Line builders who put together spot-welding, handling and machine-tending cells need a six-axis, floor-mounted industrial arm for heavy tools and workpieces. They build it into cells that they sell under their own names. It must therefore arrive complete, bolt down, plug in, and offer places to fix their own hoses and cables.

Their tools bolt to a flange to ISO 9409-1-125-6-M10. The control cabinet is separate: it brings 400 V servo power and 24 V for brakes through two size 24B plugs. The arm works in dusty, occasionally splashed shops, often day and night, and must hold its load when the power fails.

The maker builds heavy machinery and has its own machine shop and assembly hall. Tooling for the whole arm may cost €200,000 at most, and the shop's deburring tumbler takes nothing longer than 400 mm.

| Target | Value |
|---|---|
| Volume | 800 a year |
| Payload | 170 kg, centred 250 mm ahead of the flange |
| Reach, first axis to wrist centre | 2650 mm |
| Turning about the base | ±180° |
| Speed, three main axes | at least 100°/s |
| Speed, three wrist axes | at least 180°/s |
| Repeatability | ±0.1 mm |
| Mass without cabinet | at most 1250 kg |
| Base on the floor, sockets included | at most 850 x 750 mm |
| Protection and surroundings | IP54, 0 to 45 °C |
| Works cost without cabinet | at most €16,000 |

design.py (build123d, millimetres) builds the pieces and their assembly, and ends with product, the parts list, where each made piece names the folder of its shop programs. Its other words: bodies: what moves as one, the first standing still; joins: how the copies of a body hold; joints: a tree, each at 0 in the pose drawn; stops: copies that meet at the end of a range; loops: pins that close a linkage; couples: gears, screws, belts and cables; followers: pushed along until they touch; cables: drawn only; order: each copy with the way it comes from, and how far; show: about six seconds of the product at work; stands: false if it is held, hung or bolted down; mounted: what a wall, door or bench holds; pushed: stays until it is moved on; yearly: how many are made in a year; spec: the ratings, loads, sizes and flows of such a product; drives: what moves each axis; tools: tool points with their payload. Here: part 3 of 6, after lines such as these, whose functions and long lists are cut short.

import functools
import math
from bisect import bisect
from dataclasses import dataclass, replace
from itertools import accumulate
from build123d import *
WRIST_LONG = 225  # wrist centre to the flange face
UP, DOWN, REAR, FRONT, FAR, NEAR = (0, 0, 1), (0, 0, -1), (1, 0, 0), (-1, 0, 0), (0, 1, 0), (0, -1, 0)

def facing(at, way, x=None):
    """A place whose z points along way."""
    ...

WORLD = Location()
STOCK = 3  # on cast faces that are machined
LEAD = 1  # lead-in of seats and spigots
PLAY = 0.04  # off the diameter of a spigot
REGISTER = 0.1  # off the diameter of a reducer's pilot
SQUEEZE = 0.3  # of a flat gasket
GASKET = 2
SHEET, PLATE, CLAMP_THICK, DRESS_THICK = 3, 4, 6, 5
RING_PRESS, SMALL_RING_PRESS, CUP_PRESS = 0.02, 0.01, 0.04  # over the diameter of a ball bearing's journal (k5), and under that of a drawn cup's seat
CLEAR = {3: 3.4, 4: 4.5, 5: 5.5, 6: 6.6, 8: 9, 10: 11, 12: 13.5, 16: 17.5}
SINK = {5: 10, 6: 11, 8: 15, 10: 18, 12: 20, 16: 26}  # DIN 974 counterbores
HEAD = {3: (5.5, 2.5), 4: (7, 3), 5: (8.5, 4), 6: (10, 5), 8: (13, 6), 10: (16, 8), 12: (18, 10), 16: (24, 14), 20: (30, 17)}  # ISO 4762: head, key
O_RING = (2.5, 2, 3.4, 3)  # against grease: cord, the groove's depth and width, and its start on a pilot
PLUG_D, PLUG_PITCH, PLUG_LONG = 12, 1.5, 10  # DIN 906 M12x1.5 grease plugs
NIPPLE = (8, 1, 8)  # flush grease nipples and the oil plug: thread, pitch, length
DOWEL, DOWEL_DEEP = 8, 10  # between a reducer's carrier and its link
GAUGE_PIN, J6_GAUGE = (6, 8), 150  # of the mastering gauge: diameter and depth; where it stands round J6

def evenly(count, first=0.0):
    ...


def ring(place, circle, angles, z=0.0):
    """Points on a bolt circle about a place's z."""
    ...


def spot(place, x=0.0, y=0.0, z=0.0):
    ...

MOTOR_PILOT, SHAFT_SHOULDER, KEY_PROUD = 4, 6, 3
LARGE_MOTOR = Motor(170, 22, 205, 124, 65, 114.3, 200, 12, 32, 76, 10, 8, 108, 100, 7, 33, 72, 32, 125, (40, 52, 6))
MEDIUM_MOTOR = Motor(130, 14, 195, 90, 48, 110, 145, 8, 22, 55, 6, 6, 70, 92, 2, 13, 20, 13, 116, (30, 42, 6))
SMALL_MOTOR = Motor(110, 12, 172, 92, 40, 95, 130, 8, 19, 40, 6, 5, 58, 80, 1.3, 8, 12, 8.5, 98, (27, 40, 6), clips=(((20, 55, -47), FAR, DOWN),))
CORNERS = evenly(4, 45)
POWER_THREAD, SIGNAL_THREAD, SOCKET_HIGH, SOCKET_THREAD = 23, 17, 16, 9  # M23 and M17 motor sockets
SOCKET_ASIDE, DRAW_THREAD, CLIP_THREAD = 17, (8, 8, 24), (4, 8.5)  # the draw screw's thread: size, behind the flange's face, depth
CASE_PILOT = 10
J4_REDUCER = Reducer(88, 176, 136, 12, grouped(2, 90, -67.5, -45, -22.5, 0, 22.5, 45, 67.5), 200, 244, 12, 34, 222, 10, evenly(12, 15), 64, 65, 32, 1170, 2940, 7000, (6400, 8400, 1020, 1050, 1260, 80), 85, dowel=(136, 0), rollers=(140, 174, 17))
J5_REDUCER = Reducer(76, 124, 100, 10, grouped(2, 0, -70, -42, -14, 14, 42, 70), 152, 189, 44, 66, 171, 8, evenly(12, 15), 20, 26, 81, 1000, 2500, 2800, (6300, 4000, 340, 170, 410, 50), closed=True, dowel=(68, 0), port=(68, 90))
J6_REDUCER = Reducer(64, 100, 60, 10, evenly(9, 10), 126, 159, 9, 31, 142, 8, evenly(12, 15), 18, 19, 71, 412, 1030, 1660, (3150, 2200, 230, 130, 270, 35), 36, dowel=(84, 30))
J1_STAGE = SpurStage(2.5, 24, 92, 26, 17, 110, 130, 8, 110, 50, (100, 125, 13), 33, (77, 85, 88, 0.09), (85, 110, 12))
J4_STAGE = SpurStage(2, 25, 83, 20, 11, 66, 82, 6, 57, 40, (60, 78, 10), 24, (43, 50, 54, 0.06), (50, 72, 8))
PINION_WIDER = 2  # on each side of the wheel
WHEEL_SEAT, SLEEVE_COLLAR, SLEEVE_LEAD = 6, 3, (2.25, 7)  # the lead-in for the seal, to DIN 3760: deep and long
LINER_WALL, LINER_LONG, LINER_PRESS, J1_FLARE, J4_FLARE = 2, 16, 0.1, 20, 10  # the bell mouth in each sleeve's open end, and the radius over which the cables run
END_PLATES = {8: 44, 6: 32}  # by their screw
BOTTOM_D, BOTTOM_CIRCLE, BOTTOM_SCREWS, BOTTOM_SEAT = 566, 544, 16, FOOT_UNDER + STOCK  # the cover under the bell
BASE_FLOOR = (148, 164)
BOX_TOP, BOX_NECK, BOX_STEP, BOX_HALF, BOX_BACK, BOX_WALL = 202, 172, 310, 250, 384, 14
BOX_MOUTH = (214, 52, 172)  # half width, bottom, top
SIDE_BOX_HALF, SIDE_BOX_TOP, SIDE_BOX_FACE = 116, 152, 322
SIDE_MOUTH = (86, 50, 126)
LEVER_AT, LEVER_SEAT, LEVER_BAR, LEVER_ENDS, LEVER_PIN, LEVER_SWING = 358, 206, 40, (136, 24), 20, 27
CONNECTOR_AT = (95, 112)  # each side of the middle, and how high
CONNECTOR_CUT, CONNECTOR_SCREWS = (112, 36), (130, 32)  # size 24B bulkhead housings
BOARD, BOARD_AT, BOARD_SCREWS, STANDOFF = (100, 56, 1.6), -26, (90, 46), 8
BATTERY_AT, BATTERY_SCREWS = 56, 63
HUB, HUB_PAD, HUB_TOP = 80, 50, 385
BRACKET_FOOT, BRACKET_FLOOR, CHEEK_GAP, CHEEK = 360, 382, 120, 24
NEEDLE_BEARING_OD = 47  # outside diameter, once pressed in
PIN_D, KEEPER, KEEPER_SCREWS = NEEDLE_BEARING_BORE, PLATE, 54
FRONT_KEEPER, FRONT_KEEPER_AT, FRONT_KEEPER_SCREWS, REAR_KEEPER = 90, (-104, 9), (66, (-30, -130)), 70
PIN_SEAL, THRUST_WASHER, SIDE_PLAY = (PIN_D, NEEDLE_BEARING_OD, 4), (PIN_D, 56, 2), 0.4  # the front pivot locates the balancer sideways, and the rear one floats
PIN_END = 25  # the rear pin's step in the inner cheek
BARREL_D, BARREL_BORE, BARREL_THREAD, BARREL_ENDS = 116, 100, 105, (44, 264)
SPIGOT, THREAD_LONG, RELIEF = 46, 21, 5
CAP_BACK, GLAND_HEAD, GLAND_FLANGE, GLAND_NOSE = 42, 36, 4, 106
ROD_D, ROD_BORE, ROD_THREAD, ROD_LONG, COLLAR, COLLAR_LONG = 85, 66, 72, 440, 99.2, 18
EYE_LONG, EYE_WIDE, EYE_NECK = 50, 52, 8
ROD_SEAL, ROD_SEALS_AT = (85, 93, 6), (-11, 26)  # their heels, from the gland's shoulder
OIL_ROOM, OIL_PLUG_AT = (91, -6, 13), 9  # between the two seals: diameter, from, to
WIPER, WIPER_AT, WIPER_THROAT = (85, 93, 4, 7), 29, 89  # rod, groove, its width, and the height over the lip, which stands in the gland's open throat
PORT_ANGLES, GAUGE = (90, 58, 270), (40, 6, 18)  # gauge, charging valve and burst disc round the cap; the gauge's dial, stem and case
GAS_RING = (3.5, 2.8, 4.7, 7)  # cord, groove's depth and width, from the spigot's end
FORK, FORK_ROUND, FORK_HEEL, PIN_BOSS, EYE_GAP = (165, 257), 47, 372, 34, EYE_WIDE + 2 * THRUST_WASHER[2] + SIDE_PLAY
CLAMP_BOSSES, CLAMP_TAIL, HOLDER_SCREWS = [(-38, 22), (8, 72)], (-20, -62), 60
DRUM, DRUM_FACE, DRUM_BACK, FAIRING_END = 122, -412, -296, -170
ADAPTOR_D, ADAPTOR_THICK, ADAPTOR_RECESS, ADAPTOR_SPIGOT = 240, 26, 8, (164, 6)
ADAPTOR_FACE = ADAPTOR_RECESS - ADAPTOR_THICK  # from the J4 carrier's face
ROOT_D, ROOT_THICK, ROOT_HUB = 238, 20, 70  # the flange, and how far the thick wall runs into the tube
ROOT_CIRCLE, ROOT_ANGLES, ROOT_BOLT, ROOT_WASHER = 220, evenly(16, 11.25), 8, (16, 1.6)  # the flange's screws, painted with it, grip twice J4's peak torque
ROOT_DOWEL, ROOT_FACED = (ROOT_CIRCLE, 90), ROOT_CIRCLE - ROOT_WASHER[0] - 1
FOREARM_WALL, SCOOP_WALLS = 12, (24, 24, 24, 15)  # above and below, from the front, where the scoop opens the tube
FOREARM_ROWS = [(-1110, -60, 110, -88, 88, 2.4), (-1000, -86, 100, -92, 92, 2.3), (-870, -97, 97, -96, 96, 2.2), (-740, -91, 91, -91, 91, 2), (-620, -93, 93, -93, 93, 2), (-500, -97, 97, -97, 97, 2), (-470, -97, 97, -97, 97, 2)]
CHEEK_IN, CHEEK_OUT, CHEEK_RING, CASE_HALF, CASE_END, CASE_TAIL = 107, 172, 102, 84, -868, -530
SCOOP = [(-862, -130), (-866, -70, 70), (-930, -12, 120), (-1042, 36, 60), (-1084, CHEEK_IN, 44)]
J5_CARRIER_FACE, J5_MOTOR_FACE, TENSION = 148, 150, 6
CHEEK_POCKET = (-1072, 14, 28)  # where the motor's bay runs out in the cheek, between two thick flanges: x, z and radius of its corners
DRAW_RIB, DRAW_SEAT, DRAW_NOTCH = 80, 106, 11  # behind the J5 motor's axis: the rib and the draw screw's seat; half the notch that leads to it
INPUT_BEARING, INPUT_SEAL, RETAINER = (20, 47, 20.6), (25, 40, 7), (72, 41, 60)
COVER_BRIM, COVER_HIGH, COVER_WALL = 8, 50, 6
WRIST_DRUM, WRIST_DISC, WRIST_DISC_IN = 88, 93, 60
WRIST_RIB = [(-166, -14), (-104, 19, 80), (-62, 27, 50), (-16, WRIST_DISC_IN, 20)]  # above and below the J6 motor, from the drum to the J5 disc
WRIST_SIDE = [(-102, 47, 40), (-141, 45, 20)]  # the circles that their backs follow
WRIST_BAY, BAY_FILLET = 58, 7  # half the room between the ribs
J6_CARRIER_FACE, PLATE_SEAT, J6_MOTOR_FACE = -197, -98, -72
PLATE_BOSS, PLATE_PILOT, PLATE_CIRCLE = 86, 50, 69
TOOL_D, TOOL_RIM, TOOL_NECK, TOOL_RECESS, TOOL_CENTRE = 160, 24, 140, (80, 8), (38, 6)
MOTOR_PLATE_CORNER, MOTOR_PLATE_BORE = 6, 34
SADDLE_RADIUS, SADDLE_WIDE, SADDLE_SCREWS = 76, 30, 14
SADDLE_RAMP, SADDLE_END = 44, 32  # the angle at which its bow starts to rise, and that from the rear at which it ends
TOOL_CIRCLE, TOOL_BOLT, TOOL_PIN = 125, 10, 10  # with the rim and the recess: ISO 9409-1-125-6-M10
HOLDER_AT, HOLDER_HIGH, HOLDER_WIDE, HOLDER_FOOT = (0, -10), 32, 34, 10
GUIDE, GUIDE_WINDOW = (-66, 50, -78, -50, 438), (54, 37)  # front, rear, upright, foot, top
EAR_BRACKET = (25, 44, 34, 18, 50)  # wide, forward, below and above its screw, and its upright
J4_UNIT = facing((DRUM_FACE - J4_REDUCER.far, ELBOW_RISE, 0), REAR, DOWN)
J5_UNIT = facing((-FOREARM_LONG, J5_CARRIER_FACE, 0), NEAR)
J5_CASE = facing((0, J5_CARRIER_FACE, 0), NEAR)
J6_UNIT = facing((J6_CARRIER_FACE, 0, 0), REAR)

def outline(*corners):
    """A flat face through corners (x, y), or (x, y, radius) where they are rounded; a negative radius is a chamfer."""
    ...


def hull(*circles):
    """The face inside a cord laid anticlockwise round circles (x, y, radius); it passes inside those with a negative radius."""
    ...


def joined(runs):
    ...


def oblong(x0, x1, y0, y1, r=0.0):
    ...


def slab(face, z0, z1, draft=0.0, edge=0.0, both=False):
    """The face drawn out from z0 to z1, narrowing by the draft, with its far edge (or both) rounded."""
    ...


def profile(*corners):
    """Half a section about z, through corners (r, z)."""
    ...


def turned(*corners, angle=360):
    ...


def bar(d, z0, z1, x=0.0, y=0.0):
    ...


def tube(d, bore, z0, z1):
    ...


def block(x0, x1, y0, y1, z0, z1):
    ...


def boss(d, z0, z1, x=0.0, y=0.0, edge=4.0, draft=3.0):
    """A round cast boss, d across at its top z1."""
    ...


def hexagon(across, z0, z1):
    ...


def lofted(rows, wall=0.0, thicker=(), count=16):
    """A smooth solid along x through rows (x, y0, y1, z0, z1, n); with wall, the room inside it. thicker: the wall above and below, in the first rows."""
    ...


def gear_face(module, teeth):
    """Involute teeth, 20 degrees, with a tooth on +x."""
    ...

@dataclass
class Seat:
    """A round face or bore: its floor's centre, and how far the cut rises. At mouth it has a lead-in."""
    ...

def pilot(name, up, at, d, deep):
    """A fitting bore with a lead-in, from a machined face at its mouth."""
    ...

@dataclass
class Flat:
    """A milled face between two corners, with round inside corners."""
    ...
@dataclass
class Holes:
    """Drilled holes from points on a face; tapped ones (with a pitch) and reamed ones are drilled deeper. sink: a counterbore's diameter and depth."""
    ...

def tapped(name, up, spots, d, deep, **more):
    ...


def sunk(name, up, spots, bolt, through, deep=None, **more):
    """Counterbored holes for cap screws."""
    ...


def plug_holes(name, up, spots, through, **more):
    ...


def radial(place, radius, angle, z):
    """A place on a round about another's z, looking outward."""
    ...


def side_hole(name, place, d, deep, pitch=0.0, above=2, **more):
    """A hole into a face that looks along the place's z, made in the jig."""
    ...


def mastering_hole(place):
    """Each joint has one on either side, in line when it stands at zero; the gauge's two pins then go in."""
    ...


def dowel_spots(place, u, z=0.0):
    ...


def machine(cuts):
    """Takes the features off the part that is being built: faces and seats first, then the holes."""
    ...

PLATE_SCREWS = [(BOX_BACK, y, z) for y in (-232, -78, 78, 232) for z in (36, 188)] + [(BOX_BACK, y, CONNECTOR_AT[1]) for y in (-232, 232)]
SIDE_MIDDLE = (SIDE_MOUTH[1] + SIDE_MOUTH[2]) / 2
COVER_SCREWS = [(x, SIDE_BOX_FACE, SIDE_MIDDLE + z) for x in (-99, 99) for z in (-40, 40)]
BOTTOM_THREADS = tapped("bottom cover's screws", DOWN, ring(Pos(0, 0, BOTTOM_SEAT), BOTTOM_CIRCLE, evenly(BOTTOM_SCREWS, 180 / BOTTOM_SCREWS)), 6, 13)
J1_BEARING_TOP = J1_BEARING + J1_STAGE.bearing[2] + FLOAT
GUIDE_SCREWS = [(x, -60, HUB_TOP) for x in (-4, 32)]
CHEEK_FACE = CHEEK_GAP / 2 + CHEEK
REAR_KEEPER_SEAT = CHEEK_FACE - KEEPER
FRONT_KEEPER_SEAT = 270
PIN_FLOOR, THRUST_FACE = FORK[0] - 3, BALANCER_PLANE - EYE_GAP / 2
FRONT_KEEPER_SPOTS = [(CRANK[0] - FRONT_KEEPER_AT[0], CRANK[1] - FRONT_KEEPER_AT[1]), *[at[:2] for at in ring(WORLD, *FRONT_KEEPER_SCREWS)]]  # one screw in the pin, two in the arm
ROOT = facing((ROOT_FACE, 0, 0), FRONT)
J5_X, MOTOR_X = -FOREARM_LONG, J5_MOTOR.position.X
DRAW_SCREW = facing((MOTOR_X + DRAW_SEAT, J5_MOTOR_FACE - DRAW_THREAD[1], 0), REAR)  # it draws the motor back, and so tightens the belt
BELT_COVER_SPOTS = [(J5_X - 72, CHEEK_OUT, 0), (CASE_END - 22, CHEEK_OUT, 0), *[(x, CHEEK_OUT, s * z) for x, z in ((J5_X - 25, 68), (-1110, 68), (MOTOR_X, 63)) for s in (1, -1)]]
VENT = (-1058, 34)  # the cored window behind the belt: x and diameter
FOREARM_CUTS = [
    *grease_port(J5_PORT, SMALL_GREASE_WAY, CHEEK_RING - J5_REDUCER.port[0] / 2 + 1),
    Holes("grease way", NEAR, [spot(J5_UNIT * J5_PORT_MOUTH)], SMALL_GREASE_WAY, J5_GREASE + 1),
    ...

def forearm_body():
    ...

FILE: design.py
@functools.cache
def forearm_room():
    """The tube's bore, the J5 motor's bay, the scoop that opens it, and the J5 reducer's recess."""
    with BuildPart() as room:
        add(lofted(FOREARM_ROWS, FOREARM_WALL, SCOOP_WALLS))
        r = ADAPTOR_SPIGOT[0] / 2 - STOCK
        add([block(J5_X, MOTOR_X - 50, -120, 120, -120, 120), ROOT * turned((r, 0), (120, 0), (120, ROOT_HUB), (r + 10, ROOT_HUB), (r, ROOT_THICK + 10, 40))], mode=Mode.SUBTRACT)
        add(ROOT * bar(2 * r, -30, ROOT_THICK))
        bay = outline((-1112, -20), (-600, -20), (-600, 90, 20), (CASE_END + 52, J5_MOTOR_FACE - STOCK, 20), (-1112, J5_MOTOR_FACE - STOCK))
        add(slab(bay, -100, 100).intersect(Plane.XZ * slab(hull(CHEEK_POCKET, (CHEEK_POCKET[0], -CHEEK_POCKET[1], CHEEK_POCKET[2]), (CASE_END - 36, 0, 69), (-630, 0, 38), (CASE_END - 36, 0, 69)), 30, -200)))
        add(Plane.XZ * slab(oblong(MOTOR_X - 78, MOTOR_X + 78, -71, 71, 22), 120, STOCK - J5_MOTOR_FACE))
        draw = DRAW_SCREW.position
        add(Plane.YZ * slab(oblong(draw.Y - DRAW_NOTCH - FOREARM_WALL, CHEEK_OUT, -DRAW_NOTCH - FOREARM_WALL, DRAW_NOTCH + FOREARM_WALL, 10), MOTOR_X + DRAW_RIB, CASE_TAIL), mode=Mode.SUBTRACT)
        add(slab(outline(*SCOOP, (-1340, CHEEK_IN), (-1340, -130)), -125, 125))
        r, body = J5_REDUCER.carrier / 2 - STOCK, J5_REDUCER.body / 2
        add(J5_UNIT * turned((0, STOCK), (r, STOCK), (r, 5 + STOCK), (body - 4, 5 + STOCK), (body - 1, 5), (body + 4, 5, 3), (body + 5, 60), (0, 60)))
        add([Plane.XZ * bar(d, -130, -CHEEK_OUT - 25, x, 0) for x, d in ((MOTOR_X, 84), VENT)])
        add(Plane.XZ * bar(VENT[1] + 24, 6 - CHEEK_OUT, -CHEEK_OUT - 25, VENT[0], 0))
    return room.part


@functools.cache
def forearm_casting():
    with BuildPart() as casting:
        add(forearm_body())
        add(forearm_room(), mode=Mode.SUBTRACT)
    return casting.part


def make_forearm():
    with BuildPart() as forearm:
        add(forearm_casting())
        machine(FOREARM_CUTS)
    return forearm.part


BELT_COVER = facing((0, CHEEK_OUT + GASKET - SQUEEZE, 0), FAR)
BELT_COVER_HOLES = sunk("screws", UP, [(x, -z, COVER_BRIM) for x, _, z in BELT_COVER_SPOTS], 5, COVER_BRIM, 2, above=2)
BELT_COVER_CUTS = [
    BELT_COVER_HOLES,
    Flat("joint face", DOWN, (J5_X - 96, -96, 0), (CASE_END + 6, 96, 0), STOCK + 1),
]


def cover_brim():
    return hull((J5_X, 0, 84), (CASE_END - 40, -40, 30), (CASE_END - 40, 40, 30))


def cover_dome(inset):
    return hull((J5_X, 0, 58 - inset), (MOTOR_X, 0, 52 - inset))


@functools.cache
def belt_cover_body():
    with BuildPart() as body:
        add([slab(cover_brim(), -STOCK, COVER_BRIM, 3, 2), slab(cover_dome(0), 0, COVER_HIGH, 4, 12)])
        fillet(body.faces().filter_by_position(Axis.Z, COVER_BRIM - 0.01, COVER_BRIM + 0.01)[0].inner_wires()[0].edges(), 3)
    return body.part


def belt_cover_room():
    return slab(cover_dome(COVER_WALL), -STOCK, COVER_HIGH - COVER_WALL, 4, 6)


@functools.cache
def belt_cover_casting():
    with BuildPart() as casting:
        add(belt_cover_body())
        add(belt_cover_room(), mode=Mode.SUBTRACT)
    return casting.part


def make_belt_cover():
    with BuildPart() as cover:
        add(belt_cover_casting())
        machine(BELT_COVER_CUTS)
    return cover.part


# ================================================================ wrist housing
WRIST_FACE = J6_CARRIER_FACE + J6_REDUCER.far
J5_FLANGE = J5_CARRIER_FACE - J5_REDUCER.far
J6_AXIS = facing((0, 0, 0), REAR)
WRIST_FLOOR = J6_CARRIER_FACE + J6_REDUCER.long + 9
PLATE_SPOTS = ring(facing((PLATE_SEAT, 0, 0), REAR), PLATE_CIRCLE, evenly(6, 30))
PLATE_HOLES = sunk("motor plate's screws", FRONT, [(WRIST_FLOOR, y, z) for _, y, z in PLATE_SPOTS], 6, PLATE_SEAT - WRIST_FLOOR + STOCK, 7, above=2)
WRIST_BOSSES = {way: facing((WRIST_FACE + 24, 0, 0), way) for way in (UP, FAR)}
WRIST_PLUGS = [plug_holes("grease plug", NEAR, [(0, WRIST_DISC_IN, z)], 12, jig=True) for z in (-64, 64)] + [plug_holes("grease plug", way, [spot(place, z=WRIST_DRUM + 4)], 32, jig=True) for way, place in WRIST_BOSSES.items()]
WRIST_CUTS = [
    *WRIST_PLUGS,
    mastering_hole(Pos(0, (WRIST_DISC_IN + J5_FLANGE) / 2 - 2, WRIST_DISC)),
    mastering_hole(radial(J6_UNIT, WRIST_DRUM, J6_GAUGE, J6_REDUCER.far + 10)),
    Seat("J5 face", FAR, (0, J5_FLANGE, 0), 2 * WRIST_DISC + 10, STOCK + 1),
    pilot("J5 pilot", FAR, (0, J5_FLANGE, 0), J5_REDUCER.body, CASE_PILOT + 2),
    tapped("J5 case screws", FAR, ring(J5_CASE, J5_REDUCER.case_circle, J5_REDUCER.case_angles, J5_REDUCER.far), J5_REDUCER.case_bolt, 15),
    Seat("J6 face", FRONT, (WRIST_FACE, 0, 0), 2 * WRIST_DRUM + 16, STOCK + 1),
    pilot("J6 pilot", FRONT, (WRIST_FACE, 0, 0), J6_REDUCER.body, CASE_PILOT + 2),
    tapped("J6 case screws", FRONT, ring(J6_UNIT, J6_REDUCER.case_circle, J6_REDUCER.case_angles, J6_REDUCER.far), J6_REDUCER.case_bolt, 15),
    Seat("motor plate's pilot", FRONT, (PLATE_SEAT + STOCK + 1, 0, 0), PLATE_PILOT, PLATE_SEAT + STOCK + 2 - WRIST_FLOOR, fit=True),
    PLATE_HOLES,
    Seat("motor plate's seat", REAR, (PLATE_SEAT, 0, 0), PLATE_BOSS + 6, STOCK + 1),  # the plate is bedded on flange sealant, which is not drawn
]


@functools.cache
def wrist_body():
    face, back, end = WRIST_FACE - STOCK, J5_FLANGE - 1, WRIST_DISC + 10
    with BuildPart() as neck:
        add(slab(outline((WRIST_RIB[0][0], back), *WRIST_RIB, (end, WRIST_DISC_IN), (end, back)), -end, end))
        add(Plane.XZ * slab(hull((0, 0, WRIST_DISC), *WRIST_SIDE, *[(x, -z, r) for x, z, r in WRIST_SIDE[::-1]]), -end, end), mode=Mode.INTERSECT)
        fillet([e for e in neck.edges() if e.bounding_box().max.Y < WRIST_DISC_IN + 1 and e.bounding_box().size.X > 1], 4)
        add(Plane.YZ * slab(oblong(-50, WRIST_DISC_IN, -WRIST_BAY, WRIST_BAY, BAY_FILLET + 1), end, PLATE_SEAT - 7, 0, BAY_FILLET), mode=Mode.SUBTRACT)
    with BuildPart() as body:
        add(J6_AXIS * turned((0, face), (WRIST_DRUM, face), (WRIST_DRUM, WRIST_FACE + 26, 6), (76, WRIST_FACE + 34, 8), (72, PLATE_SEAT - 7, 10), (PLATE_BOSS / 2 + 2, PLATE_SEAT - 7, 3), (PLATE_BOSS / 2 - 1, PLATE_SEAT + STOCK), (0, PLATE_SEAT + STOCK)))
        add([neck.part, Plane.XZ * bar(2 * WRIST_DISC + 2, -J5_FLANGE + 8, -J5_FLANGE - STOCK)])
        add([place * boss(26, 50, WRIST_DRUM + 4, edge=3) for place in WRIST_BOSSES.values()])
    return body.part


@functools.cache
def wrist_room():
    r = J6_REDUCER.body / 2 - STOCK
    with BuildPart() as room:
        add(J6_AXIS * turned((0, WRIST_FACE - 25), (r, WRIST_FACE - 25), (r, WRIST_FLOOR, 5), (PLATE_PILOT / 2 - STOCK, WRIST_FLOOR), (PLATE_PILOT / 2 - STOCK, PLATE_SEAT + 20), (0, PLATE_SEAT + 20)))
    return room.part


@functools.cache
def wrist_casting():
    with BuildPart() as casting:
        add(wrist_body())
        add(wrist_room(), mode=Mode.SUBTRACT)
    return casting.part


def make_wrist_housing():
    with BuildPart() as wrist:
        add(wrist_casting())
        machine(WRIST_CUTS)
    return wrist.part

# ================================================================ spur stages and cable sleeves
def wheel_profile(stage):
    """The centre gear's blank, on its seat face."""
    tip, seat, journal = stage.module * (stage.wheel / 2 + 1), stage.seat / 2, (stage.bearing[0] + RING_PRESS) / 2
    top, way = stage.journal + stage.bearing[2], stage.sleeve[1] / 2 + 2
    return [(seat, 0, -LEAD), (tip, 0, -0.5), (tip, stage.wide, -0.5), (journal + 2.5, stage.wide), (journal + 2.5, stage.journal), (journal, stage.journal), (journal, top, -LEAD), (way, top, -0.5), (way, WHEEL_SEAT), (seat, WHEEL_SEAT)]


def wheel_holes(stage):
    return sunk("screws", UP, ring(Pos(0, 0, stage.wide), stage.circle, evenly(6)), stage.bolt, stage.wide, stage.wide - stage.grip)


def centre_gear(stage):
    with BuildPart() as gear:
        revolve(profile(*wheel_profile(stage)), Axis.Z)
        extrude(gear_face(stage.module, stage.wheel), stage.journal + stage.bearing[2], mode=Mode.INTERSECT)
        machine([wheel_holes(stage)])
    return gear.part


def make_j1_centre_gear():
    return centre_gear(J1_STAGE)


def make_j4_centre_gear():
    return centre_gear(J4_STAGE)


def pinion_profile(stage, motor):
    """The pinion's blank, on the motor shaft's shoulder."""
    tip, bore, teeth = stage.module * (stage.pinion / 2 + 1), motor.shaft / 2, stage.pinion_long - stage.wide - 2 * PINION_WIDER
    return [(bore, 0, -LEAD), (stage.hub / 2, 0, -0.5), (stage.hub / 2, teeth), (tip, teeth, -0.5), (tip, stage.pinion_long, -0.5), (bore, stage.pinion_long, -0.5)]


def keyway(shaft, key, z0, z1):
    """DIN 6885, in a hub."""
    return block(0, shaft / 2 + KEY_PROUD + 0.3, -key / 2, key / 2, z0, z1)


def pinion(stage, motor):
    with BuildPart() as gear:
        revolve(profile(*pinion_profile(stage, motor)), Axis.Z)
        extrude(gear_face(stage.module, stage.pinion), stage.pinion_long, mode=Mode.INTERSECT)
        add(keyway(motor.shaft, motor.key, 0, stage.pinion_long), mode=Mode.SUBTRACT)
    return gear.part


def make_j1_pinion():
    return pinion(J1_STAGE, LARGE_MOTOR)


def make_j4_pinion():
    return pinion(J4_STAGE, MEDIUM_MOTOR)


def sleeve_profile(stage, seat, long):
    """It hangs from its collar, whose underside is z = 0."""
    bore, outside, press = stage.sleeve[0] / 2, stage.sleeve[1] / 2, sum(stage.sleeve[2:]) / 2
    collar = stage.sleeve[2] / 2 + SLEEVE_COLLAR
    return [(bore, -long, -0.5), (outside - SLEEVE_LEAD[0], -long), (outside, SLEEVE_LEAD[1] - long), (outside, 1 - seat), (press, 4 - seat), (press, 0), (collar, 0), (collar, SLEEVE_COLLAR, -0.5), (bore, SLEEVE_COLLAR, -LEAD)]


def liner_profile(stage, flare):
    """Its shoulder, z = 0, lies on the sleeve's end."""
    bore, seat = stage.sleeve[0] / 2 - LINER_WALL, (stage.sleeve[0] + LINER_PRESS) / 2
    rim = bore + flare + 3
    return [(bore, -LINER_LONG, LEAD), (seat, -LINER_LONG, -0.5), (seat, 0), (rim, 0, -0.5), (rim, flare, 2), (bore, flare, flare)]


ADAPTOR_FRONT = ADAPTOR_FACE - ADAPTOR_SPIGOT[1]
J1_SLEEVE_END, J4_SLEEVE_END = BASE_FLOOR[0] - 4, DRUM_BACK + 5
J1_SLEEVE = sleeve_profile(J1_STAGE, HUB_TOP - J1_BEARING_TOP, HUB_TOP - J1_SLEEVE_END)
J4_SLEEVE = sleeve_profile(J4_STAGE, -ADAPTOR_FRONT, J4_SLEEVE_END - J4_UNIT.position.X - ADAPTOR_FRONT)
J1_LINER, J4_LINER = liner_profile(J1_STAGE, J1_FLARE), liner_profile(J4_STAGE, J4_FLARE)


def make_j1_cable_sleeve():
    with BuildPart() as sleeve:
        revolve(profile(*J1_SLEEVE), Axis.Z)
    return sleeve.part


def make_j4_cable_sleeve():
    with BuildPart() as sleeve:
        revolve(profile(*J4_SLEEVE), Axis.Z)
    return sleeve.part


def make_j1_sleeve_liner():
    with BuildPart() as liner:
        revolve(profile(*J1_LINER), Axis.Z)
    return liner.part


def make_j4_sleeve_liner():
    with BuildPart() as liner:
        revolve(profile(*J4_LINER), Axis.Z)
    return liner.part


# ================================================================ forearm adaptor, tool flange and J6 motor plate, each in its unit's coordinates
ADAPTOR = [
    (J4_STAGE.sleeve[2] / 2, ADAPTOR_FRONT, -LEAD), ((ADAPTOR_SPIGOT[0] - REGISTER) / 2, ADAPTOR_FRONT, -LEAD), ((ADAPTOR_SPIGOT[0] - REGISTER) / 2, ADAPTOR_FACE), (ADAPTOR_D / 2, ADAPTOR_FACE, -LEAD),
    (ADAPTOR_D / 2, ADAPTOR_RECESS, -LEAD), (J4_REDUCER.carrier / 2, ADAPTOR_RECESS, -LEAD), (J4_REDUCER.carrier / 2, 0), (J4_STAGE.sleeve[2] / 2, 0, -0.5),
]
ADAPTOR_HOLES = sunk("carrier screws", DOWN, ring(Pos(0, 0, ADAPTOR_FRONT), J4_REDUCER.carrier_circle, J4_REDUCER.carrier_angles), J4_REDUCER.carrier_bolt, -ADAPTOR_FRONT, 12)
ADAPTOR_CUTS = [
    ADAPTOR_HOLES,
    tapped("forearm's screws", DOWN, ring(WORLD, ROOT_CIRCLE, ROOT_ANGLES, ADAPTOR_FACE), ROOT_BOLT, 17),
    Holes("carrier's dowel", DOWN, dowel_spots(WORLD, J4_REDUCER, ADAPTOR_FRONT), DOWEL, 1 - ADAPTOR_FRONT, ream=True),
    Holes("forearm's dowel", DOWN, ring(WORLD, ROOT_DOWEL[0], ROOT_DOWEL[1:], ADAPTOR_FACE), DOWEL, DOWEL_DEEP + 2, ream=True),
]


def make_forearm_adaptor():
    with BuildPart() as adaptor:
        revolve(profile(*ADAPTOR), Axis.Z)
        machine(ADAPTOR_CUTS)
    return adaptor.part


TOOL_FACE = -WRIST_LONG - J6_CARRIER_FACE
TOOL_FLOOR, TOOL_SEAT = TOOL_FACE + TOOL_RECESS[1], 6
TOOL_FLANGE = [
    (0, TOOL_FLOOR + TOOL_CENTRE[1]), (TOOL_CENTRE[0] / 2, TOOL_FLOOR + TOOL_CENTRE[1]), (TOOL_CENTRE[0] / 2, TOOL_FLOOR), (TOOL_RECESS[0] / 2, TOOL_FLOOR), (TOOL_RECESS[0] / 2, TOOL_FACE, -LEAD),
    (TOOL_D / 2, TOOL_FACE, -LEAD), (TOOL_D / 2, TOOL_FACE + TOOL_RIM, -LEAD), (TOOL_NECK / 2, TOOL_FACE + TOOL_RIM), (TOOL_NECK / 2, TOOL_SEAT, -LEAD), (J6_REDUCER.carrier / 2, TOOL_SEAT, -LEAD), (J6_REDUCER.carrier / 2, 0), (0, 0),
]
TOOL_HOLES = sunk("carrier screws", DOWN, ring(Pos(0, 0, TOOL_FLOOR), J6_REDUCER.carrier_circle, J6_REDUCER.carrier_angles), J6_REDUCER.carrier_bolt, -TOOL_FLOOR, 11)
TOOL_CUTS = [
    TOOL_HOLES,
    tapped("tool screws", DOWN, ring(Pos(0, 0, TOOL_FACE), TOOL_CIRCLE, evenly(6)), TOOL_BOLT, 18),
    Holes("tool's pin", DOWN, ring(Pos(0, 0, TOOL_FACE), TOOL_CIRCLE, [90]), TOOL_PIN, 12, ream=True),
    Holes("carrier's dowel", UP, dowel_spots(WORLD, J6_REDUCER), DOWEL, DOWEL_DEEP, ream=True, jig=True),
    mastering_hole(radial(WORLD, TOOL_D / 2, J6_GAUGE, TOOL_FACE + TOOL_RIM / 2)),
]


def make_tool_flange():
    with BuildPart() as flange:
        revolve(profile(*TOOL_FLANGE), Axis.Z)
        machine(TOOL_CUTS)
    return flange.part


MOTOR_PLATE_THICK, MOTOR_PLATE_SPIGOT = J6_MOTOR_FACE - PLATE_SEAT, 6
SADDLE_SPOTS = [(PLATE_SEAT + 7, s * SADDLE_SCREWS / 2) for s in (1, -1)]
SADDLE_HOLES = [tapped("saddle's screws", way, [(way[0] * SMALL_MOTOR.frame / 2, y, J6_MOTOR_FACE - x) for x, y in SADDLE_SPOTS], 5, 10, jig=True) for way in (FRONT, REAR)]
MOTOR_PLATE_CUTS = [
    pilot("motor's pilot", DOWN, (0, 0, 0), SMALL_MOTOR.pilot, MOTOR_PILOT + 1),
    Seat("shaft's way", DOWN, (0, 0, MOTOR_PLATE_THICK + MOTOR_PLATE_SPIGOT + 1), MOTOR_PLATE_BORE, MOTOR_PLATE_THICK + MOTOR_PLATE_SPIGOT),
    tapped("motor's screws", DOWN, ring(WORLD, SMALL_MOTOR.circle, CORNERS), SMALL_MOTOR.bolt, 16),
    tapped("housing's screws", UP, ring(Pos(0, 0, MOTOR_PLATE_THICK), PLATE_CIRCLE, evenly(6)), 6, 13),
    *SADDLE_HOLES,
    tapped("holes for cable clips", FAR, [(x, SMALL_MOTOR.frame / 2, z) for x in (-30, 0, 30) for z in (9, 19)], 5, 7, jig=True),
]


def motor_plate_outline():
    half = SMALL_MOTOR.frame / 2
    return oblong(-half, half, -half, half, MOTOR_PLATE_CORNER)


def make_j6_motor_plate():
    with BuildPart() as plate:
        extrude(motor_plate_outline(), MOTOR_PLATE_THICK)
        top = MOTOR_PLATE_THICK + MOTOR_PLATE_SPIGOT
        revolve(profile((0, MOTOR_PLATE_THICK), ((PLATE_PILOT - PLAY) / 2, MOTOR_PLATE_THICK), ((PLATE_PILOT - PLAY) / 2, top, -LEAD), (0, top)), Axis.Z)
        machine(MOTOR_PLATE_CUTS)
    return plate.part


# ================================================================ nitrogen balancer: z from the rear pin toward the front pin
# Charged to 74 bar at full length, it pushes the rod out with 42 kN; with the arm right forward the gas reaches 97 bar.
# The rod runs through two seals with oil between them, and 40 ml more oil lie in the gas room.
# Its three threads are drawn up to their shoulders with thread lock.
GAS_PITCH, GAS_WAY, PORT_WAY = 2, 8, 5


def spigot(thread, land, z, way):
    """From a shoulder at z: relief, thread, and the land with its O-ring's groove."""
    t, r, groove = thread / 2, (land - 2 * PLAY) / 2, SPIGOT - GAS_RING[3]
    corners = [(t - 1.5, 0), (t - 1.5, RELIEF), (t, RELIEF), (t, THREAD_LONG, -1.5), (r, THREAD_LONG), (r, groove - GAS_RING[2]), (land / 2 - GAS_RING[1], groove - GAS_RING[2]), (land / 2 - GAS_RING[1], groove), (r, groove), (r, SPIGOT, -1.5)]
    return [(c[0], z + way * c[1], *c[2:]) for c in corners]


def socket(thread, land, z, way):
    """What a spigot screws into, from its mouth at z."""
    t, deep = thread / 2, THREAD_LONG + RELIEF
    return [(c[0], z + way * c[1], *c[2:]) for c in [(t, 0, -0.5), (t, THREAD_LONG), (t + 0.3, THREAD_LONG), (t + 0.3, deep), (land / 2 + 0.8, deep), (land / 2, deep + 3)]]


def gas_ring_place(z, way):
    return Pos(0, 0, z + way * (SPIGOT - GAS_RING[3] - GAS_RING[2] / 2))


BARREL_REAR, BARREL_FRONT = BARREL_ENDS
GLAND_END = BARREL_FRONT + GLAND_HEAD
ROD_SEAL_SEATS = [BARREL_FRONT + z for z in ROD_SEALS_AT]
GLAND_GROOVES = [  # diameter, from and to, beginning at the outer end
    ("wiper's groove", WIPER[1], BARREL_FRONT + WIPER_AT + WIPER[2], BARREL_FRONT + WIPER_AT),
    ("outer seal's groove", ROD_SEAL[1], ROD_SEAL_SEATS[1], ROD_SEAL_SEATS[1] - ROD_SEAL[2] - 1),
    ("oil room", OIL_ROOM[0], BARREL_FRONT + OIL_ROOM[2], BARREL_FRONT + OIL_ROOM[1]),
    ("inner seal's groove", ROD_SEAL[1], ROD_SEAL_SEATS[0], ROD_SEAL_SEATS[0] - ROD_SEAL[2] - 1),
]
GUIDE_RING = (BARREL_BORE - 3, 10)  # its groove's diameter and width
BARREL = [(BARREL_D / 2, BARREL_REAR, -0.5), (BARREL_D / 2, BARREL_FRONT, -0.5), *socket(BARREL_THREAD, BARREL_BORE, BARREL_FRONT, -1), *socket(BARREL_THREAD, BARREL_BORE, BARREL_REAR, 1)[::-1]]
CAP = [(0, -CAP_BACK), (BARREL_D / 2, -CAP_BACK, -8), (BARREL_D / 2, BARREL_REAR, -0.5), *spigot(BARREL_THREAD, BARREL_BORE, BARREL_REAR, 1), (0, BARREL_REAR + SPIGOT)]
GLAND_BORE = (ROD_D + 2 * PLAY) / 2
GLAND_INSIDE = [corner for _, d, one, other in GLAND_GROOVES for corner in ((GLAND_BORE, one), (d / 2, one), (d / 2, other), (GLAND_BORE, other))]
GLAND = [
    *spigot(BARREL_THREAD, BARREL_BORE, BARREL_FRONT, -1)[::-1], (BARREL_D / 2, BARREL_FRONT, -0.5), (BARREL_D / 2, BARREL_FRONT + GLAND_FLANGE, -LEAD),
    (GLAND_NOSE / 2, BARREL_FRONT + GLAND_FLANGE), (GLAND_NOSE / 2, GLAND_END, -3), (WIPER_THROAT / 2, GLAND_END, -0.5), (WIPER_THROAT / 2, GLAND_INSIDE[0][1]),
    *GLAND_INSIDE[1:], (GLAND_BORE, BARREL_FRONT - SPIGOT, -LEAD),
]
ROD_FRONT, ROD_TUBE = -EYE_LONG, ROD_BORE - 2  # the rod and its eye have their origin on the front pin
ROD_REAR = ROD_FRONT - ROD_LONG
RING_SEAT = ROD_REAR + (COLLAR_LONG - GUIDE_RING[1]) / 2
ROD = [
    (ROD_TUBE / 2, ROD_REAR, -LEAD), (COLLAR / 2, ROD_REAR, -LEAD), (COLLAR / 2, RING_SEAT), (GUIDE_RING[0] / 2, RING_SEAT), (GUIDE_RING[0] / 2, RING_SEAT + GUIDE_RING[1]), (COLLAR / 2, RING_SEAT + GUIDE_RING[1]),
    (COLLAR / 2, ROD_REAR + COLLAR_LONG, -0.5), (ROD_D / 2, ROD_REAR + COLLAR_LONG), (ROD_D / 2, ROD_FRONT - 4), (ROD_D / 2 - 1.5, ROD_FRONT),
    *socket(ROD_THREAD, ROD_BORE, ROD_FRONT, -1), (ROD_BORE / 2, ROD_FRONT - SPIGOT - 3), (ROD_TUBE / 2, ROD_FRONT - SPIGOT - 5),
]
EYE = [(0, ROD_FRONT - SPIGOT), *spigot(ROD_THREAD, ROD_BORE, ROD_FRONT, -1)[::-1], (ROD_D / 2, ROD_FRONT, -1.5), (ROD_D / 2, ROD_D / 2, ROD_D / 2 - 3), (0, ROD_D / 2)]
VALVE_AT = BARREL_REAR - 13
GAUGE_PORT, VALVE_PORT, DISC_PORT = PORTS = [radial(WORLD, BARREL_D / 2, angle, VALVE_AT) for angle in PORT_ANGLES]
OIL_PORT = radial(WORLD, GLAND_NOSE / 2, 180, BARREL_FRONT + OIL_PLUG_AT)
CAP_NIPPLE, EYE_NIPPLE = radial(WORLD, BARREL_D / 2, 90, 0), Pos(0, 0, ROD_D / 2)  # the eye's is reached through the cap in the arm's nose


def grease_way(place):
    """From a nipple to the room between the two needle bearings."""
    return [side_hole("grease nipple", place, NIPPLE[0], NIPPLE[2] + 2, NIPPLE[1]), side_hole("grease way", place, 4, place.position.length - PIN_D / 2)]


CAP_CUTS = [
    pilot("bearing bore", REAR, (BARREL_D / 2 + 1, 0, 0), NEEDLE_BEARING_OD - CUP_PRESS, BARREL_D + 2),
    *[side_hole("port", place, PLUG_D, PLUG_LONG + 4, PLUG_PITCH) for place in PORTS],
    *[side_hole("gas way", place, PORT_WAY, BARREL_D / 2 - 1) for place in PORTS],
    *grease_way(CAP_NIPPLE),
    Holes("gas way", UP, [(0, 0, BARREL_REAR + SPIGOT)], GAS_WAY, BARREL_REAR + SPIGOT - VALVE_AT, jig=True),
]
GLAND_CUTS = [
    side_hole("oil plug", OIL_PORT, NIPPLE[0], (GLAND_NOSE - OIL_ROOM[0]) / 2 + 3, NIPPLE[1]),
    *[side_hole("hook spanner's hole", radial(WORLD, GLAND_NOSE / 2, angle, BARREL_FRONT + OIL_ROOM[2] + 2), 6, 3.5) for angle in evenly(2, 90)],
]
EYE_CUTS = [
    *[Flat("flat", way, (way[0] * EYE_WIDE / 2, -ROD_D / 2 - 12, EYE_NECK - EYE_LONG), (way[0] * EYE_WIDE / 2, ROD_D / 2 + 12, ROD_D / 2 + 12), (ROD_D - EYE_WIDE) / 2 + 1) for way in (REAR, FRONT)],
    pilot("bearing bore", REAR, (EYE_WIDE / 2, 0, 0), NEEDLE_BEARING_OD - CUP_PRESS, EYE_WIDE + 1),
    *grease_way(EYE_NIPPLE),
]


def make_balancer_barrel():
    with BuildPart() as barrel:
        revolve(profile(*BARREL), Axis.Z)
    return barrel.part


def make_balancer_cap():
    with BuildPart() as cap:
        revolve(profile(*CAP), Axis.Z)
        machine(CAP_CUTS)
    return cap.part


def make_balancer_gland():
    with BuildPart() as gland:
        revolve(profile(*GLAND), Axis.Z)
        machine(GLAND_CUTS)
    return gland.part


def make_balancer_rod():
    with BuildPart() as rod:
        revolve(profile(*ROD), Axis.Z)
    return rod.part


def make_rod_eye():
    with BuildPart() as eye:
        revolve(profile(*EYE), Axis.Z)
        machine(EYE_CUTS)
    return eye.part


FRONT_PIN_LONG, REAR_PIN_LONG = FRONT_KEEPER_SEAT - PIN_FLOOR - 1, REAR_KEEPER_SEAT + CHEEK_FACE - 2
PIN_THREAD = tapped("keeper's screw", UP, [(0, 0, 0)], 6, 15)
PIN_R, PIN_END_R, PIN_STEP = (PIN_D - PLAY) / 2, (PIN_END - PLAY) / 2, 2 - REAR_KEEPER_SEAT - CHEEK_GAP / 2
PIN_HEAD_R, PIN_HEAD = (THRUST_WASHER[1] - PLAY) / 2, THRUST_FACE + EYE_GAP - FRONT_KEEPER_SEAT  # its shoulder is the outer thrust face
FRONT_PIN_PROFILE = [(0, -FRONT_PIN_LONG), (PIN_R, -FRONT_PIN_LONG, -2), (PIN_R, PIN_HEAD), (PIN_HEAD_R, PIN_HEAD, -LEAD), (PIN_HEAD_R, 0, -0.5), (0, 0)]
REAR_PIN_PROFILE = [(0, -REAR_PIN_LONG), (PIN_END_R, -REAR_PIN_LONG, -2), (PIN_END_R, PIN_STEP), (PIN_R, PIN_STEP, -2), (PIN_R, 0, -0.5), (0, 0)]


def balancer_pin(corners):
    with BuildPart() as pin:
        revolve(profile(*corners), Axis.Z)
        machine([PIN_THREAD])
    return pin.part


def make_front_pin():
    return balancer_pin(FRONT_PIN_PROFILE)


def make_rear_pin():
    return balancer_pin(REAR_PIN_PROFILE)


# ================================================================ sheet and plate: each lies on z = 0, but for the cable saddle
KEEPER_SPOTS = [(0, y) for y in (-KEEPER_SCREWS / 2, 0, KEEPER_SCREWS / 2)]


def washer_plate(d, thick, bolt, spots):
    with BuildPart() as plate:
        with BuildSketch():
            Circle(d / 2)
            with Locations(spots):
                Circle(CLEAR[bolt] / 2, mode=Mode.SUBTRACT)
        extrude(amount=thick)
    return plate.part


def make_front_keeper():
    return washer_plate(FRONT_KEEPER, KEEPER, 6, FRONT_KEEPER_SPOTS)


def make_rear_keeper():
    return washer_plate(REAR_KEEPER, KEEPER, 6, KEEPER_SPOTS)


def make_large_end_plate():
    return washer_plate(END_PLATES[8], PLATE, 8, [(0, 0)])


@functools.cache
def make_small_end_plate():
    return washer_plate(END_PLATES[6], PLATE, 6, [(0, 0)])


def make_bearing_retainer():
    with BuildPart() as retainer:
        with BuildSketch():
            Circle(RETAINER[0] / 2)
            Circle(RETAINER[1] / 2, mode=Mode.SUBTRACT)
            with PolarLocations(RETAINER[2] / 2, 4, CORNERS[0]):
                Circle(CLEAR[5] / 2, mode=Mode.SUBTRACT)
        extrude(amount=SHEET)
    return retainer.part


LEVER_CENTRE = (LEVER_ENDS[1] - LEVER_ENDS[0]) / 2
LEVER_BORE = Holes("pivot", UP, [(0, 0, LEVER_BAR)], LEVER_PIN + 0.05, LEVER_BAR + 1, ream=True, jig=True)


def make_stop_lever():
    """The turret's dog pushes it aside against either buffer, so that J1 turns a little more than once round.
    Wherever it was left, the dog meets its round nose 60 mm or more off the pivot, and turns it against a friction of up to 0.5."""
    with BuildPart() as lever:
        with BuildSketch():
            with Locations((LEVER_CENTRE, 0)):
                SlotOverall(sum(LEVER_ENDS), LEVER_BAR)
        extrude(amount=LEVER_BAR)
        machine([LEVER_BORE])
    return lever.part


GASKET_FITTED = GASKET - SQUEEZE
REAR_FACE = Plane((BOX_BACK, 0, CONNECTOR_AT[1]), x_dir=FAR, z_dir=REAR).location
SIDE_FACE = Plane((0, SIDE_BOX_FACE, SIDE_MIDDLE), x_dir=FRONT, z_dir=FAR).location
REAR_SPOTS = [(y, z - CONNECTOR_AT[1]) for _, y, z in PLATE_SCREWS]
SIDE_SPOTS = [(x, z - SIDE_MIDDLE) for x, _, z in COVER_SCREWS]
REAR_PLATE, SIDE_PLATE, PLATE_CORNER = (486, 174), (220, 100), 8
PLATE_EAR, PLATE_EARS_AT = (16, 24), (-24, 48)  # on both ends of the connector plate, for cable ties: how far each stands out, and how high it is
CONNECTOR_SPOTS = [(s * CONNECTOR_AT[0] + u * CONNECTOR_SCREWS[0] / 2, v * CONNECTOR_SCREWS[1] / 2) for s in (1, -1) for u in (1, -1) for v in (1, -1)]
CONNECTOR_THREADS = tapped("connectors' screws", UP, [(x, y, PLATE) for x, y in CONNECTOR_SPOTS], 4, PLATE + 2, jig=True)
BOARD_SPOTS = [(u * BOARD_SCREWS[0] / 2, v * BOARD_SCREWS[1] / 2) for u in (1, -1) for v in (1, -1)]
BATTERY_THREADS = tapped("battery's screws", UP, [(BATTERY_AT, v * BATTERY_SCREWS / 2, SHEET) for v in (1, -1)], 3, SHEET + 2, jig=True)
STANDOFF_D, STANDOFF_BORE = 4.2, 4  # blind, so that the cover stays tight
STANDOFF_HOLES = Holes("standoffs' holes", UP, [(BOARD_AT + x, y, SHEET) for x, y in BOARD_SPOTS], STANDOFF_D, SHEET + 1, jig=True)


def make_connector_plate():
    with BuildPart() as plate:
        with BuildSketch():
            RectangleRounded(*REAR_PLATE, PLATE_CORNER)
            with Locations([(0, y) for y in PLATE_EARS_AT]):
                RectangleRounded(REAR_PLATE[0] + 2 * PLATE_EAR[0], PLATE_EAR[1], PLATE_CORNER)
                with GridLocations(REAR_PLATE[0] + PLATE_EAR[0], 0, 2, 1):
                    Circle(CLEAR[6] / 2, mode=Mode.SUBTRACT)
            with GridLocations(2 * CONNECTOR_AT[0], 0, 2, 1):
                RectangleRounded(*CONNECTOR_CUT, 2, mode=Mode.SUBTRACT)
            with Locations(REAR_SPOTS):
                Circle(CLEAR[6] / 2, mode=Mode.SUBTRACT)
        extrude(amount=PLATE)
        machine([CONNECTOR_THREADS])
    return plate.part


def make_battery_cover():
    with BuildPart() as cover:
        with BuildSketch():
            RectangleRounded(*SIDE_PLATE, PLATE_CORNER)
            with Locations(SIDE_SPOTS):
                Circle(CLEAR[6] / 2, mode=Mode.SUBTRACT)
        extrude(amount=SHEET)
        machine([BATTERY_THREADS, STANDOFF_HOLES])
    return cover.part


BOTTOM_FACE = Pos(0, 0, BOTTOM_SEAT) * Rot(180, 0, 0)
BOTTOM_SPOTS = [(x, -y) for x, y, _ in BOTTOM_THREADS.spots]


def make_bottom_cover():
    return washer_plate(BOTTOM_D, SHEET, 6, BOTTOM_SPOTS)


def make_bottom_gasket():
    with BuildPart() as gasket:
        add(washer_plate(BOTTOM_D, GASKET, 6, BOTTOM_SPOTS))
        Hole(BOTTOM_CIRCLE - BOTTOM_D / 2)
    return gasket.part


def frame_gasket(size, mouth, spots):
    with BuildPart() as gasket:
        with BuildSketch():
            RectangleRounded(*size, PLATE_CORNER)
            RectangleRounded(2 * mouth[0], mouth[2] - mouth[1], 10, mode=Mode.SUBTRACT)
            with Locations(spots):
                Circle(CLEAR[6] / 2, mode=Mode.SUBTRACT)
        extrude(amount=GASKET)
    return gasket.part


def make_connector_gasket():
    return frame_gasket(REAR_PLATE, BOX_MOUTH, REAR_SPOTS)


def make_battery_gasket():
    return frame_gasket(SIDE_PLATE, SIDE_MOUTH, SIDE_SPOTS)


def make_belt_gasket():
    with BuildPart() as gasket:
        with BuildSketch():
            add(cover_brim())
            add(cover_dome(COVER_WALL - 1), mode=Mode.SUBTRACT)
            with Locations([(x, y) for x, y, _ in BELT_COVER_HOLES.spots]):
                Circle(CLEAR[5] / 2, mode=Mode.SUBTRACT)
        extrude(amount=GASKET)
    return gasket.part


HOLDER_SPOTS = [(HOLDER_AT[0] + s * HOLDER_SCREWS / 2, HOLDER_AT[1]) for s in (-1, 1)]
HOLDER_THREADS = tapped("holder's screws", UP, [(x, y, CLAMP_THICK) for x, y in HOLDER_SPOTS], 6, CLAMP_THICK + 2, jig=True)


@functools.cache
def make_clamp_plate():
    with BuildPart() as plate:
        with BuildSketch():
            add(hull(*[(x, y, 14) for x, y in (CLAMP_TAIL, HOLDER_SPOTS[1], *CLAMP_BOSSES[::-1])]))
            with Locations(*CLAMP_BOSSES, CLAMP_TAIL):
                Circle(CLEAR[8] / 2, mode=Mode.SUBTRACT)
        extrude(amount=CLAMP_THICK)
        machine([HOLDER_THREADS])
    return plate.part


WINDOW_AT = (12, 3 * SHEET + GUIDE_WINDOW[1] / 2)


def make_cable_guide():
    """It stands on the turret's hub, whose middle is its origin."""
    front, rear, upright, foot, top = GUIDE
    high = top - HUB_TOP
    with BuildPart() as guide:
        extrude(Plane.YZ.offset(front) * outline((foot, 0), (foot, SHEET), (upright + SHEET, SHEET, SHEET), (upright + SHEET, high), (upright, high), (upright, 0, 2 * SHEET)), rear - front, dir=REAR)
        extrude(Plane.XZ * guide_face(), 100, dir=NEAR, mode=Mode.INTERSECT)
        with Locations([(x, y, SHEET) for x, y, _ in GUIDE_SCREWS]):
            Hole(CLEAR[6] / 2)
    return guide.part


def guide_face():
    front, rear, _, _, top = GUIDE
    return outline((front, 0), (rear, 0), (rear, top - HUB_TOP, 10), (front + 24, top - HUB_TOP, 10), (front, 10)).cut(guide_window(0)).face()


def guide_window(more):
    (x, y), wide, high = WINDOW_AT, GUIDE_WINDOW[0] / 2 + more, GUIDE_WINDOW[1] / 2 + more
    return oblong(x - wide, x + wide, y - high, y + high, 12 + more)


DRESS_HOLES = [
    Holes("screw's hole", DOWN, [(0, 0, 0)], CLEAR[8], DRESS_THICK + 1, jig=True),
    Holes("eye", UP, [(0, 0, EAR_BRACKET[1])], SINK[8], DRESS_THICK + 1, jig=True),
    Holes("hole for a clip", UP, [(EAR_BRACKET[4] - 14, 0, EAR_BRACKET[1])], CLEAR[8], DRESS_THICK + 1, jig=True),
]


def make_dress_bracket():
    """A U for a user's dress pack; its screw is the origin, and the eye over it lets the key through."""
    wide, deep, below, above, upright, t = *EAR_BRACKET, DRESS_THICK
    with BuildPart() as bracket:
        inner = [(above, t), (t - below, t, t), (t - below, deep - t, t), (upright, deep - t)]
        extrude(Plane.XZ * outline((above, 0), *inner, (upright, deep), (-below, deep, 2 * t), (-below, 0, 2 * t)), wide / 2, both=True)
        machine(DRESS_HOLES)
    return bracket.part


SADDLE_FOOT = (PLATE_SEAT, SMALL_MOTOR.frame / 2)


def saddle_path():
    """The strip's underside, in the wrist's x and z: where its foot ends, the ramp's two ends, and the bow's centre."""
    ramp = math.radians(SADDLE_RAMP)
    knee = Vector(PLATE_SEAT + 18, SADDLE_FOOT[1])
    start = knee + Vector(math.sin(ramp), 1 - math.cos(ramp)) * 2 * PLATE
    bow = start + Vector(math.cos(ramp), math.sin(ramp)) * 20
    return knee, start, bow, bow + Vector(math.sin(ramp), -math.cos(ramp)) * SADDLE_RADIUS


def make_cable_saddle():
    """One over the J6 motor and one under it make a drum, on which a user's hoses wind as the wrist tilts. Pushed in, the bow's end bears on the motor."""
    knee, _, _, centre = saddle_path()
    on = lambda c, r, a: c + Vector(math.cos(math.radians(a)), math.sin(math.radians(a))) * r
    sides = [[[Vector(SADDLE_FOOT[0], SADDLE_FOOT[1] + t)], [on(knee + Vector(0, 2 * PLATE), 2 * PLATE - t, SADDLE_RAMP * f - 90) for f in (0, 0.5, 1)], [on(centre, SADDLE_RADIUS + t, a) for a in (90 + SADDLE_RAMP, 90, SADDLE_END)]] for t in (0, PLATE)]
    with BuildPart() as saddle:
        extrude(Plane.XZ * joined(sides[0] + [run[::-1] for run in sides[1][::-1]]), SADDLE_WIDE / 2, both=True)
        add([bar(CLEAR[5], SADDLE_FOOT[1], SADDLE_FOOT[1] + PLATE, x, y) for x, y in SADDLE_SPOTS], mode=Mode.SUBTRACT)
    return saddle.part


def make_battery_board():
    with BuildPart() as board:
        with BuildSketch():
            RectangleRounded(*BOARD[:2], 3)
            with Locations(BOARD_SPOTS):
                Circle(1.6, mode=Mode.SUBTRACT)
        extrude(amount=BOARD[2])
    return board.part


# ================================================================ bought: servo motors
def face_groove(bore):
    return tube(bore + 2 * O_RING[2], bore, -O_RING[1], 0)


def motor_levels(m):
    """Along the motor: the stack's two ends, and the rear shield's two faces."""
    front = -m.flange - 18
    return front, front - m.stack, front - m.stack - 16, front - m.stack - 28


def motor_sockets(m):
    """The places of the power and the encoder socket."""
    if m.tapped:
        return [facing((m.cap / 2, s * SOCKET_ASIDE, -m.body - m.cap_long / 2), REAR, UP) for s in (-1, 1)]
    return facing((m.frame / 2, 0, 22 - m.body), REAR, UP), facing((m.cap / 2, 0, -m.body - m.cap_long / 2), REAR, UP)


def motor_clips(m):
    return [facing(*clip) for clip in m.clips]


def motor_threads(m):
    """Those in its sides: the place, size and depth of each."""
    draw = [(facing((m.frame / 2, 0, -DRAW_THREAD[1]), REAR), DRAW_THREAD[0], DRAW_THREAD[2])] if m.tapped else []
    return draw + [(place, *CLIP_THREAD) for place in motor_clips(m)]


@functools.cache
def make_motor_housing(m):
    half, cap, screw, notch = m.frame / 2, m.cap / 2, m.circle / math.sqrt(8), HEAD[m.bolt][0] / 2 + 3
    seat, (_, _, shield, rear) = m.shaft / 2 + 18, motor_levels(m)
    with BuildPart() as housing:
        with BuildSketch():
            RectangleRounded(m.frame, m.frame, 8)
        extrude(amount=-m.body)
        with PolarLocations(0, 4):
            add(slab(oblong(screw - notch, half + 20, screw - notch, half + 20, notch), -m.flange, -m.body), mode=Mode.SUBTRACT)
        add(slab(outline(*[(x * cap, y * cap, -cap / 4) for x, y in ((-1, -1), (1, -1), (1, 1), (-1, 1))]), -m.body, -m.body - m.cap_long, 0, 4))
        revolve(profile((0, 0), ((m.pilot - PLAY) / 2, 0), ((m.pilot - PLAY) / 2, MOTOR_PILOT, -0.5), (0, MOTOR_PILOT)), Axis.Z)
        inside, end = half - 6, 4 - m.body - m.cap_long
        revolve(profile((0, MOTOR_PILOT), (m.seal[1] / 2, MOTOR_PILOT), (m.seal[1] / 2, -3), (seat, -3), (seat, -m.flange - 3), (inside, -m.flange - 3), (inside, shield), (seat, shield), (seat, rear), (inside, rear), (inside, 4 - m.body), (cap - 6, 4 - m.body), (cap - 6, end), (0, end)), Axis.Z, mode=Mode.SUBTRACT)
        with PolarLocations(m.circle / 2, 4, CORNERS[0]):
            add(bar(m.bolt if m.tapped else CLEAR[m.bolt], 0, -m.flange), mode=Mode.SUBTRACT)
        if m.face_ring:
            add(face_groove(m.face_ring), mode=Mode.SUBTRACT)
        for place, d, deep in motor_threads(m):
            add(place * bar(d, -deep, 0), mode=Mode.SUBTRACT)
        for place, thread in zip(motor_sockets(m), (POWER_THREAD, SIGNAL_THREAD)):
            side = thread / 2 + 2
            add([place * slab(oblong(-side, side, -side, side, 3), -1, 4), place * bar(thread, 4, SOCKET_HIGH)])
    return housing.part

@functools.cache
def make_motor_stator(m):
    front, back, _, _ = motor_levels(m)
    outside, bore = m.frame / 2 - 6, m.rotor / 2 + 0.8
    with BuildPart() as stator:
        with BuildSketch(Plane.XY.offset(back)):
            Circle(outside)
            Circle(bore, mode=Mode.SUBTRACT)
            with PolarLocations(bore + 1, 12):
                Rectangle(6, 3, mode=Mode.SUBTRACT)
        extrude(amount=m.stack)
        for z, way in ((front, 1), (back, -1)):  # the windings' heads
            revolve(profile((bore + 4, z), (outside - 4, z), (outside - 4, z + way * 12, 4), (bore + 4, z + way * 12, 4)), Axis.Z)
    return stator.part


@functools.cache
def make_motor_rotor(m):
    front, back, _, _ = motor_levels(m)
    shaft, journal, tail = (m.shaft - PLAY / 2) / 2, m.shaft / 2 + 4, -m.body - m.cap_long / 2
    with BuildPart() as rotor:
        revolve(profile((0, tail), (6, tail), (6, 5 - m.body), (journal, 5 - m.body), (journal, back), (m.rotor / 2, back), (m.rotor / 2, front), (journal, front), (journal, SHAFT_SHOULDER), (shaft, SHAFT_SHOULDER), (shaft, m.shaft_long, -LEAD), (0, m.shaft_long)), Axis.Z)
        with BuildSketch(Plane.YZ):  # DIN 6885 key
            with Locations((0, (m.shaft_long + SHAFT_SHOULDER) / 2)):
                SlotOverall(m.shaft_long - SHAFT_SHOULDER - 8, m.key - PLAY / 2, rotation=90)
        extrude(amount=m.shaft / 2 + KEY_PROUD)
        add(bar(m.end_screw, m.shaft_long, m.shaft_long - 2.5 * m.end_screw), mode=Mode.SUBTRACT)
    return rotor.part


@functools.cache
def make_motor_bearing(m):
    bore, outside = m.shaft / 2 + 4 + PLAY / 2, m.shaft / 2 + 18
    with BuildPart() as bearing:
        revolve(profile((bore, 0), (bore + 4, 0), (bore + 4, 1), (outside - 4, 1), (outside - 4, 0), (outside, 0), (outside, 12), (outside - 4, 12), (outside - 4, 11), (bore + 4, 11), (bore + 4, 12), (bore, 12)), Axis.Z)
    return bearing.part


def make_motor_seal(m):
    """Flush with the pilot: it keeps the reducer's grease from the bearing, the winding and the brake."""
    return Pos(0, 0, MOTOR_PILOT - m.seal[2]) * make_shaft_seal(m.seal)


@functools.cache
def make_motor_brake(m):
    rear, bore, outside = motor_levels(m)[3], m.shaft / 2 + 4.1, m.frame / 2 - 12
    with BuildPart() as brake:
        revolve(profile((bore, rear - 4), (outside - 8, rear - 4), (outside - 8, rear), (outside, rear), (outside, rear - 8), (outside - 6, rear - 8), (outside - 6, rear - 11), (outside, rear - 11), (outside, 7 - m.body, -2), (bore, 7 - m.body)), Axis.Z)
    return brake.part


@functools.cache
def make_motor_encoder(m):
    with BuildPart() as encoder:
        end = 10 - m.body - m.cap_long
        revolve(profile((6.1, -m.body), (m.cap / 2 - 6, -m.body), (m.cap / 2 - 6, -m.body - 3), (24, -m.body - 3), (24, end, -2), (0, end), (0, -m.body - m.cap_long / 2 - 1), (6.1, -m.body - m.cap_long / 2 - 1)), Axis.Z)
    return encoder.part


def plug_outlet(thread):
    """Where the cable leaves an angled plug, along its x."""
    return thread * 1.4, 0, SOCKET_HIGH + thread * 0.7


@functools.cache
def make_motor_plug(thread):
    (reach, _, high), nut = plug_outlet(thread), SOCKET_HIGH - SOCKET_THREAD
    with BuildPart() as plug:
        revolve(profile((thread / 2, nut), (thread / 2 + 2.5, nut, -0.5), (thread / 2 + 2.5, SOCKET_HIGH + 3, -0.5), (thread / 2, SOCKET_HIGH + 3), (thread / 2, high + thread / 2, 5), (0, high + thread / 2), (0, SOCKET_HIGH), (thread / 2, SOCKET_HIGH)), Axis.Z)
        add([facing((0, 0, high), REAR) * bar(thread * 0.85, 0, reach - 8), facing((0, 0, high), REAR) * hexagon(thread * 0.9, reach - 8, reach)])
    return plug.part


# ================================================================ bought: cycloidal reducers
RING_PINS, CRANKS = 40, 3
INPUT_SPIGOT, INPUT_GRIP = 5, {8: 45, 5: 41}  # the grip of the screw that holds an input gear on its shaft


def reducer_levels(u):
    """Along the unit: the front main bearing, the two discs, the rear main bearing, and the carrier's end."""
    start, end = 1.75 * u.carrier_bolt + 4, u.long - 11 * u.closed
    step = (end - start) / 5
    bearing, lid = (u.rollers[2] + 1, 5) if u.rollers else (step, step)
    wheel = (end - start - lid) / 2 - bearing
    return *accumulate((start, bearing, wheel, wheel, bearing)), end


def reducer_radii(u):
    """The main bearings' seat and journal, the pins' radius, and the cranks' circle and radius."""
    seat = u.rollers[1] / 2 if u.rollers else u.carrier / 2 - 4
    journal, inner = u.rollers[0] / 2 if u.rollers else seat - 5 - u.carrier / 30, u.way / 2
    return seat, journal, u.carrier / 60, (journal + inner) / 2, min((journal - inner) / 4, 14)


def case_holes(u):
    return sunk("case screws", DOWN, ring(Pos(0, 0, u.near), u.case_circle, u.case_angles), u.case_bolt, u.far - u.near)
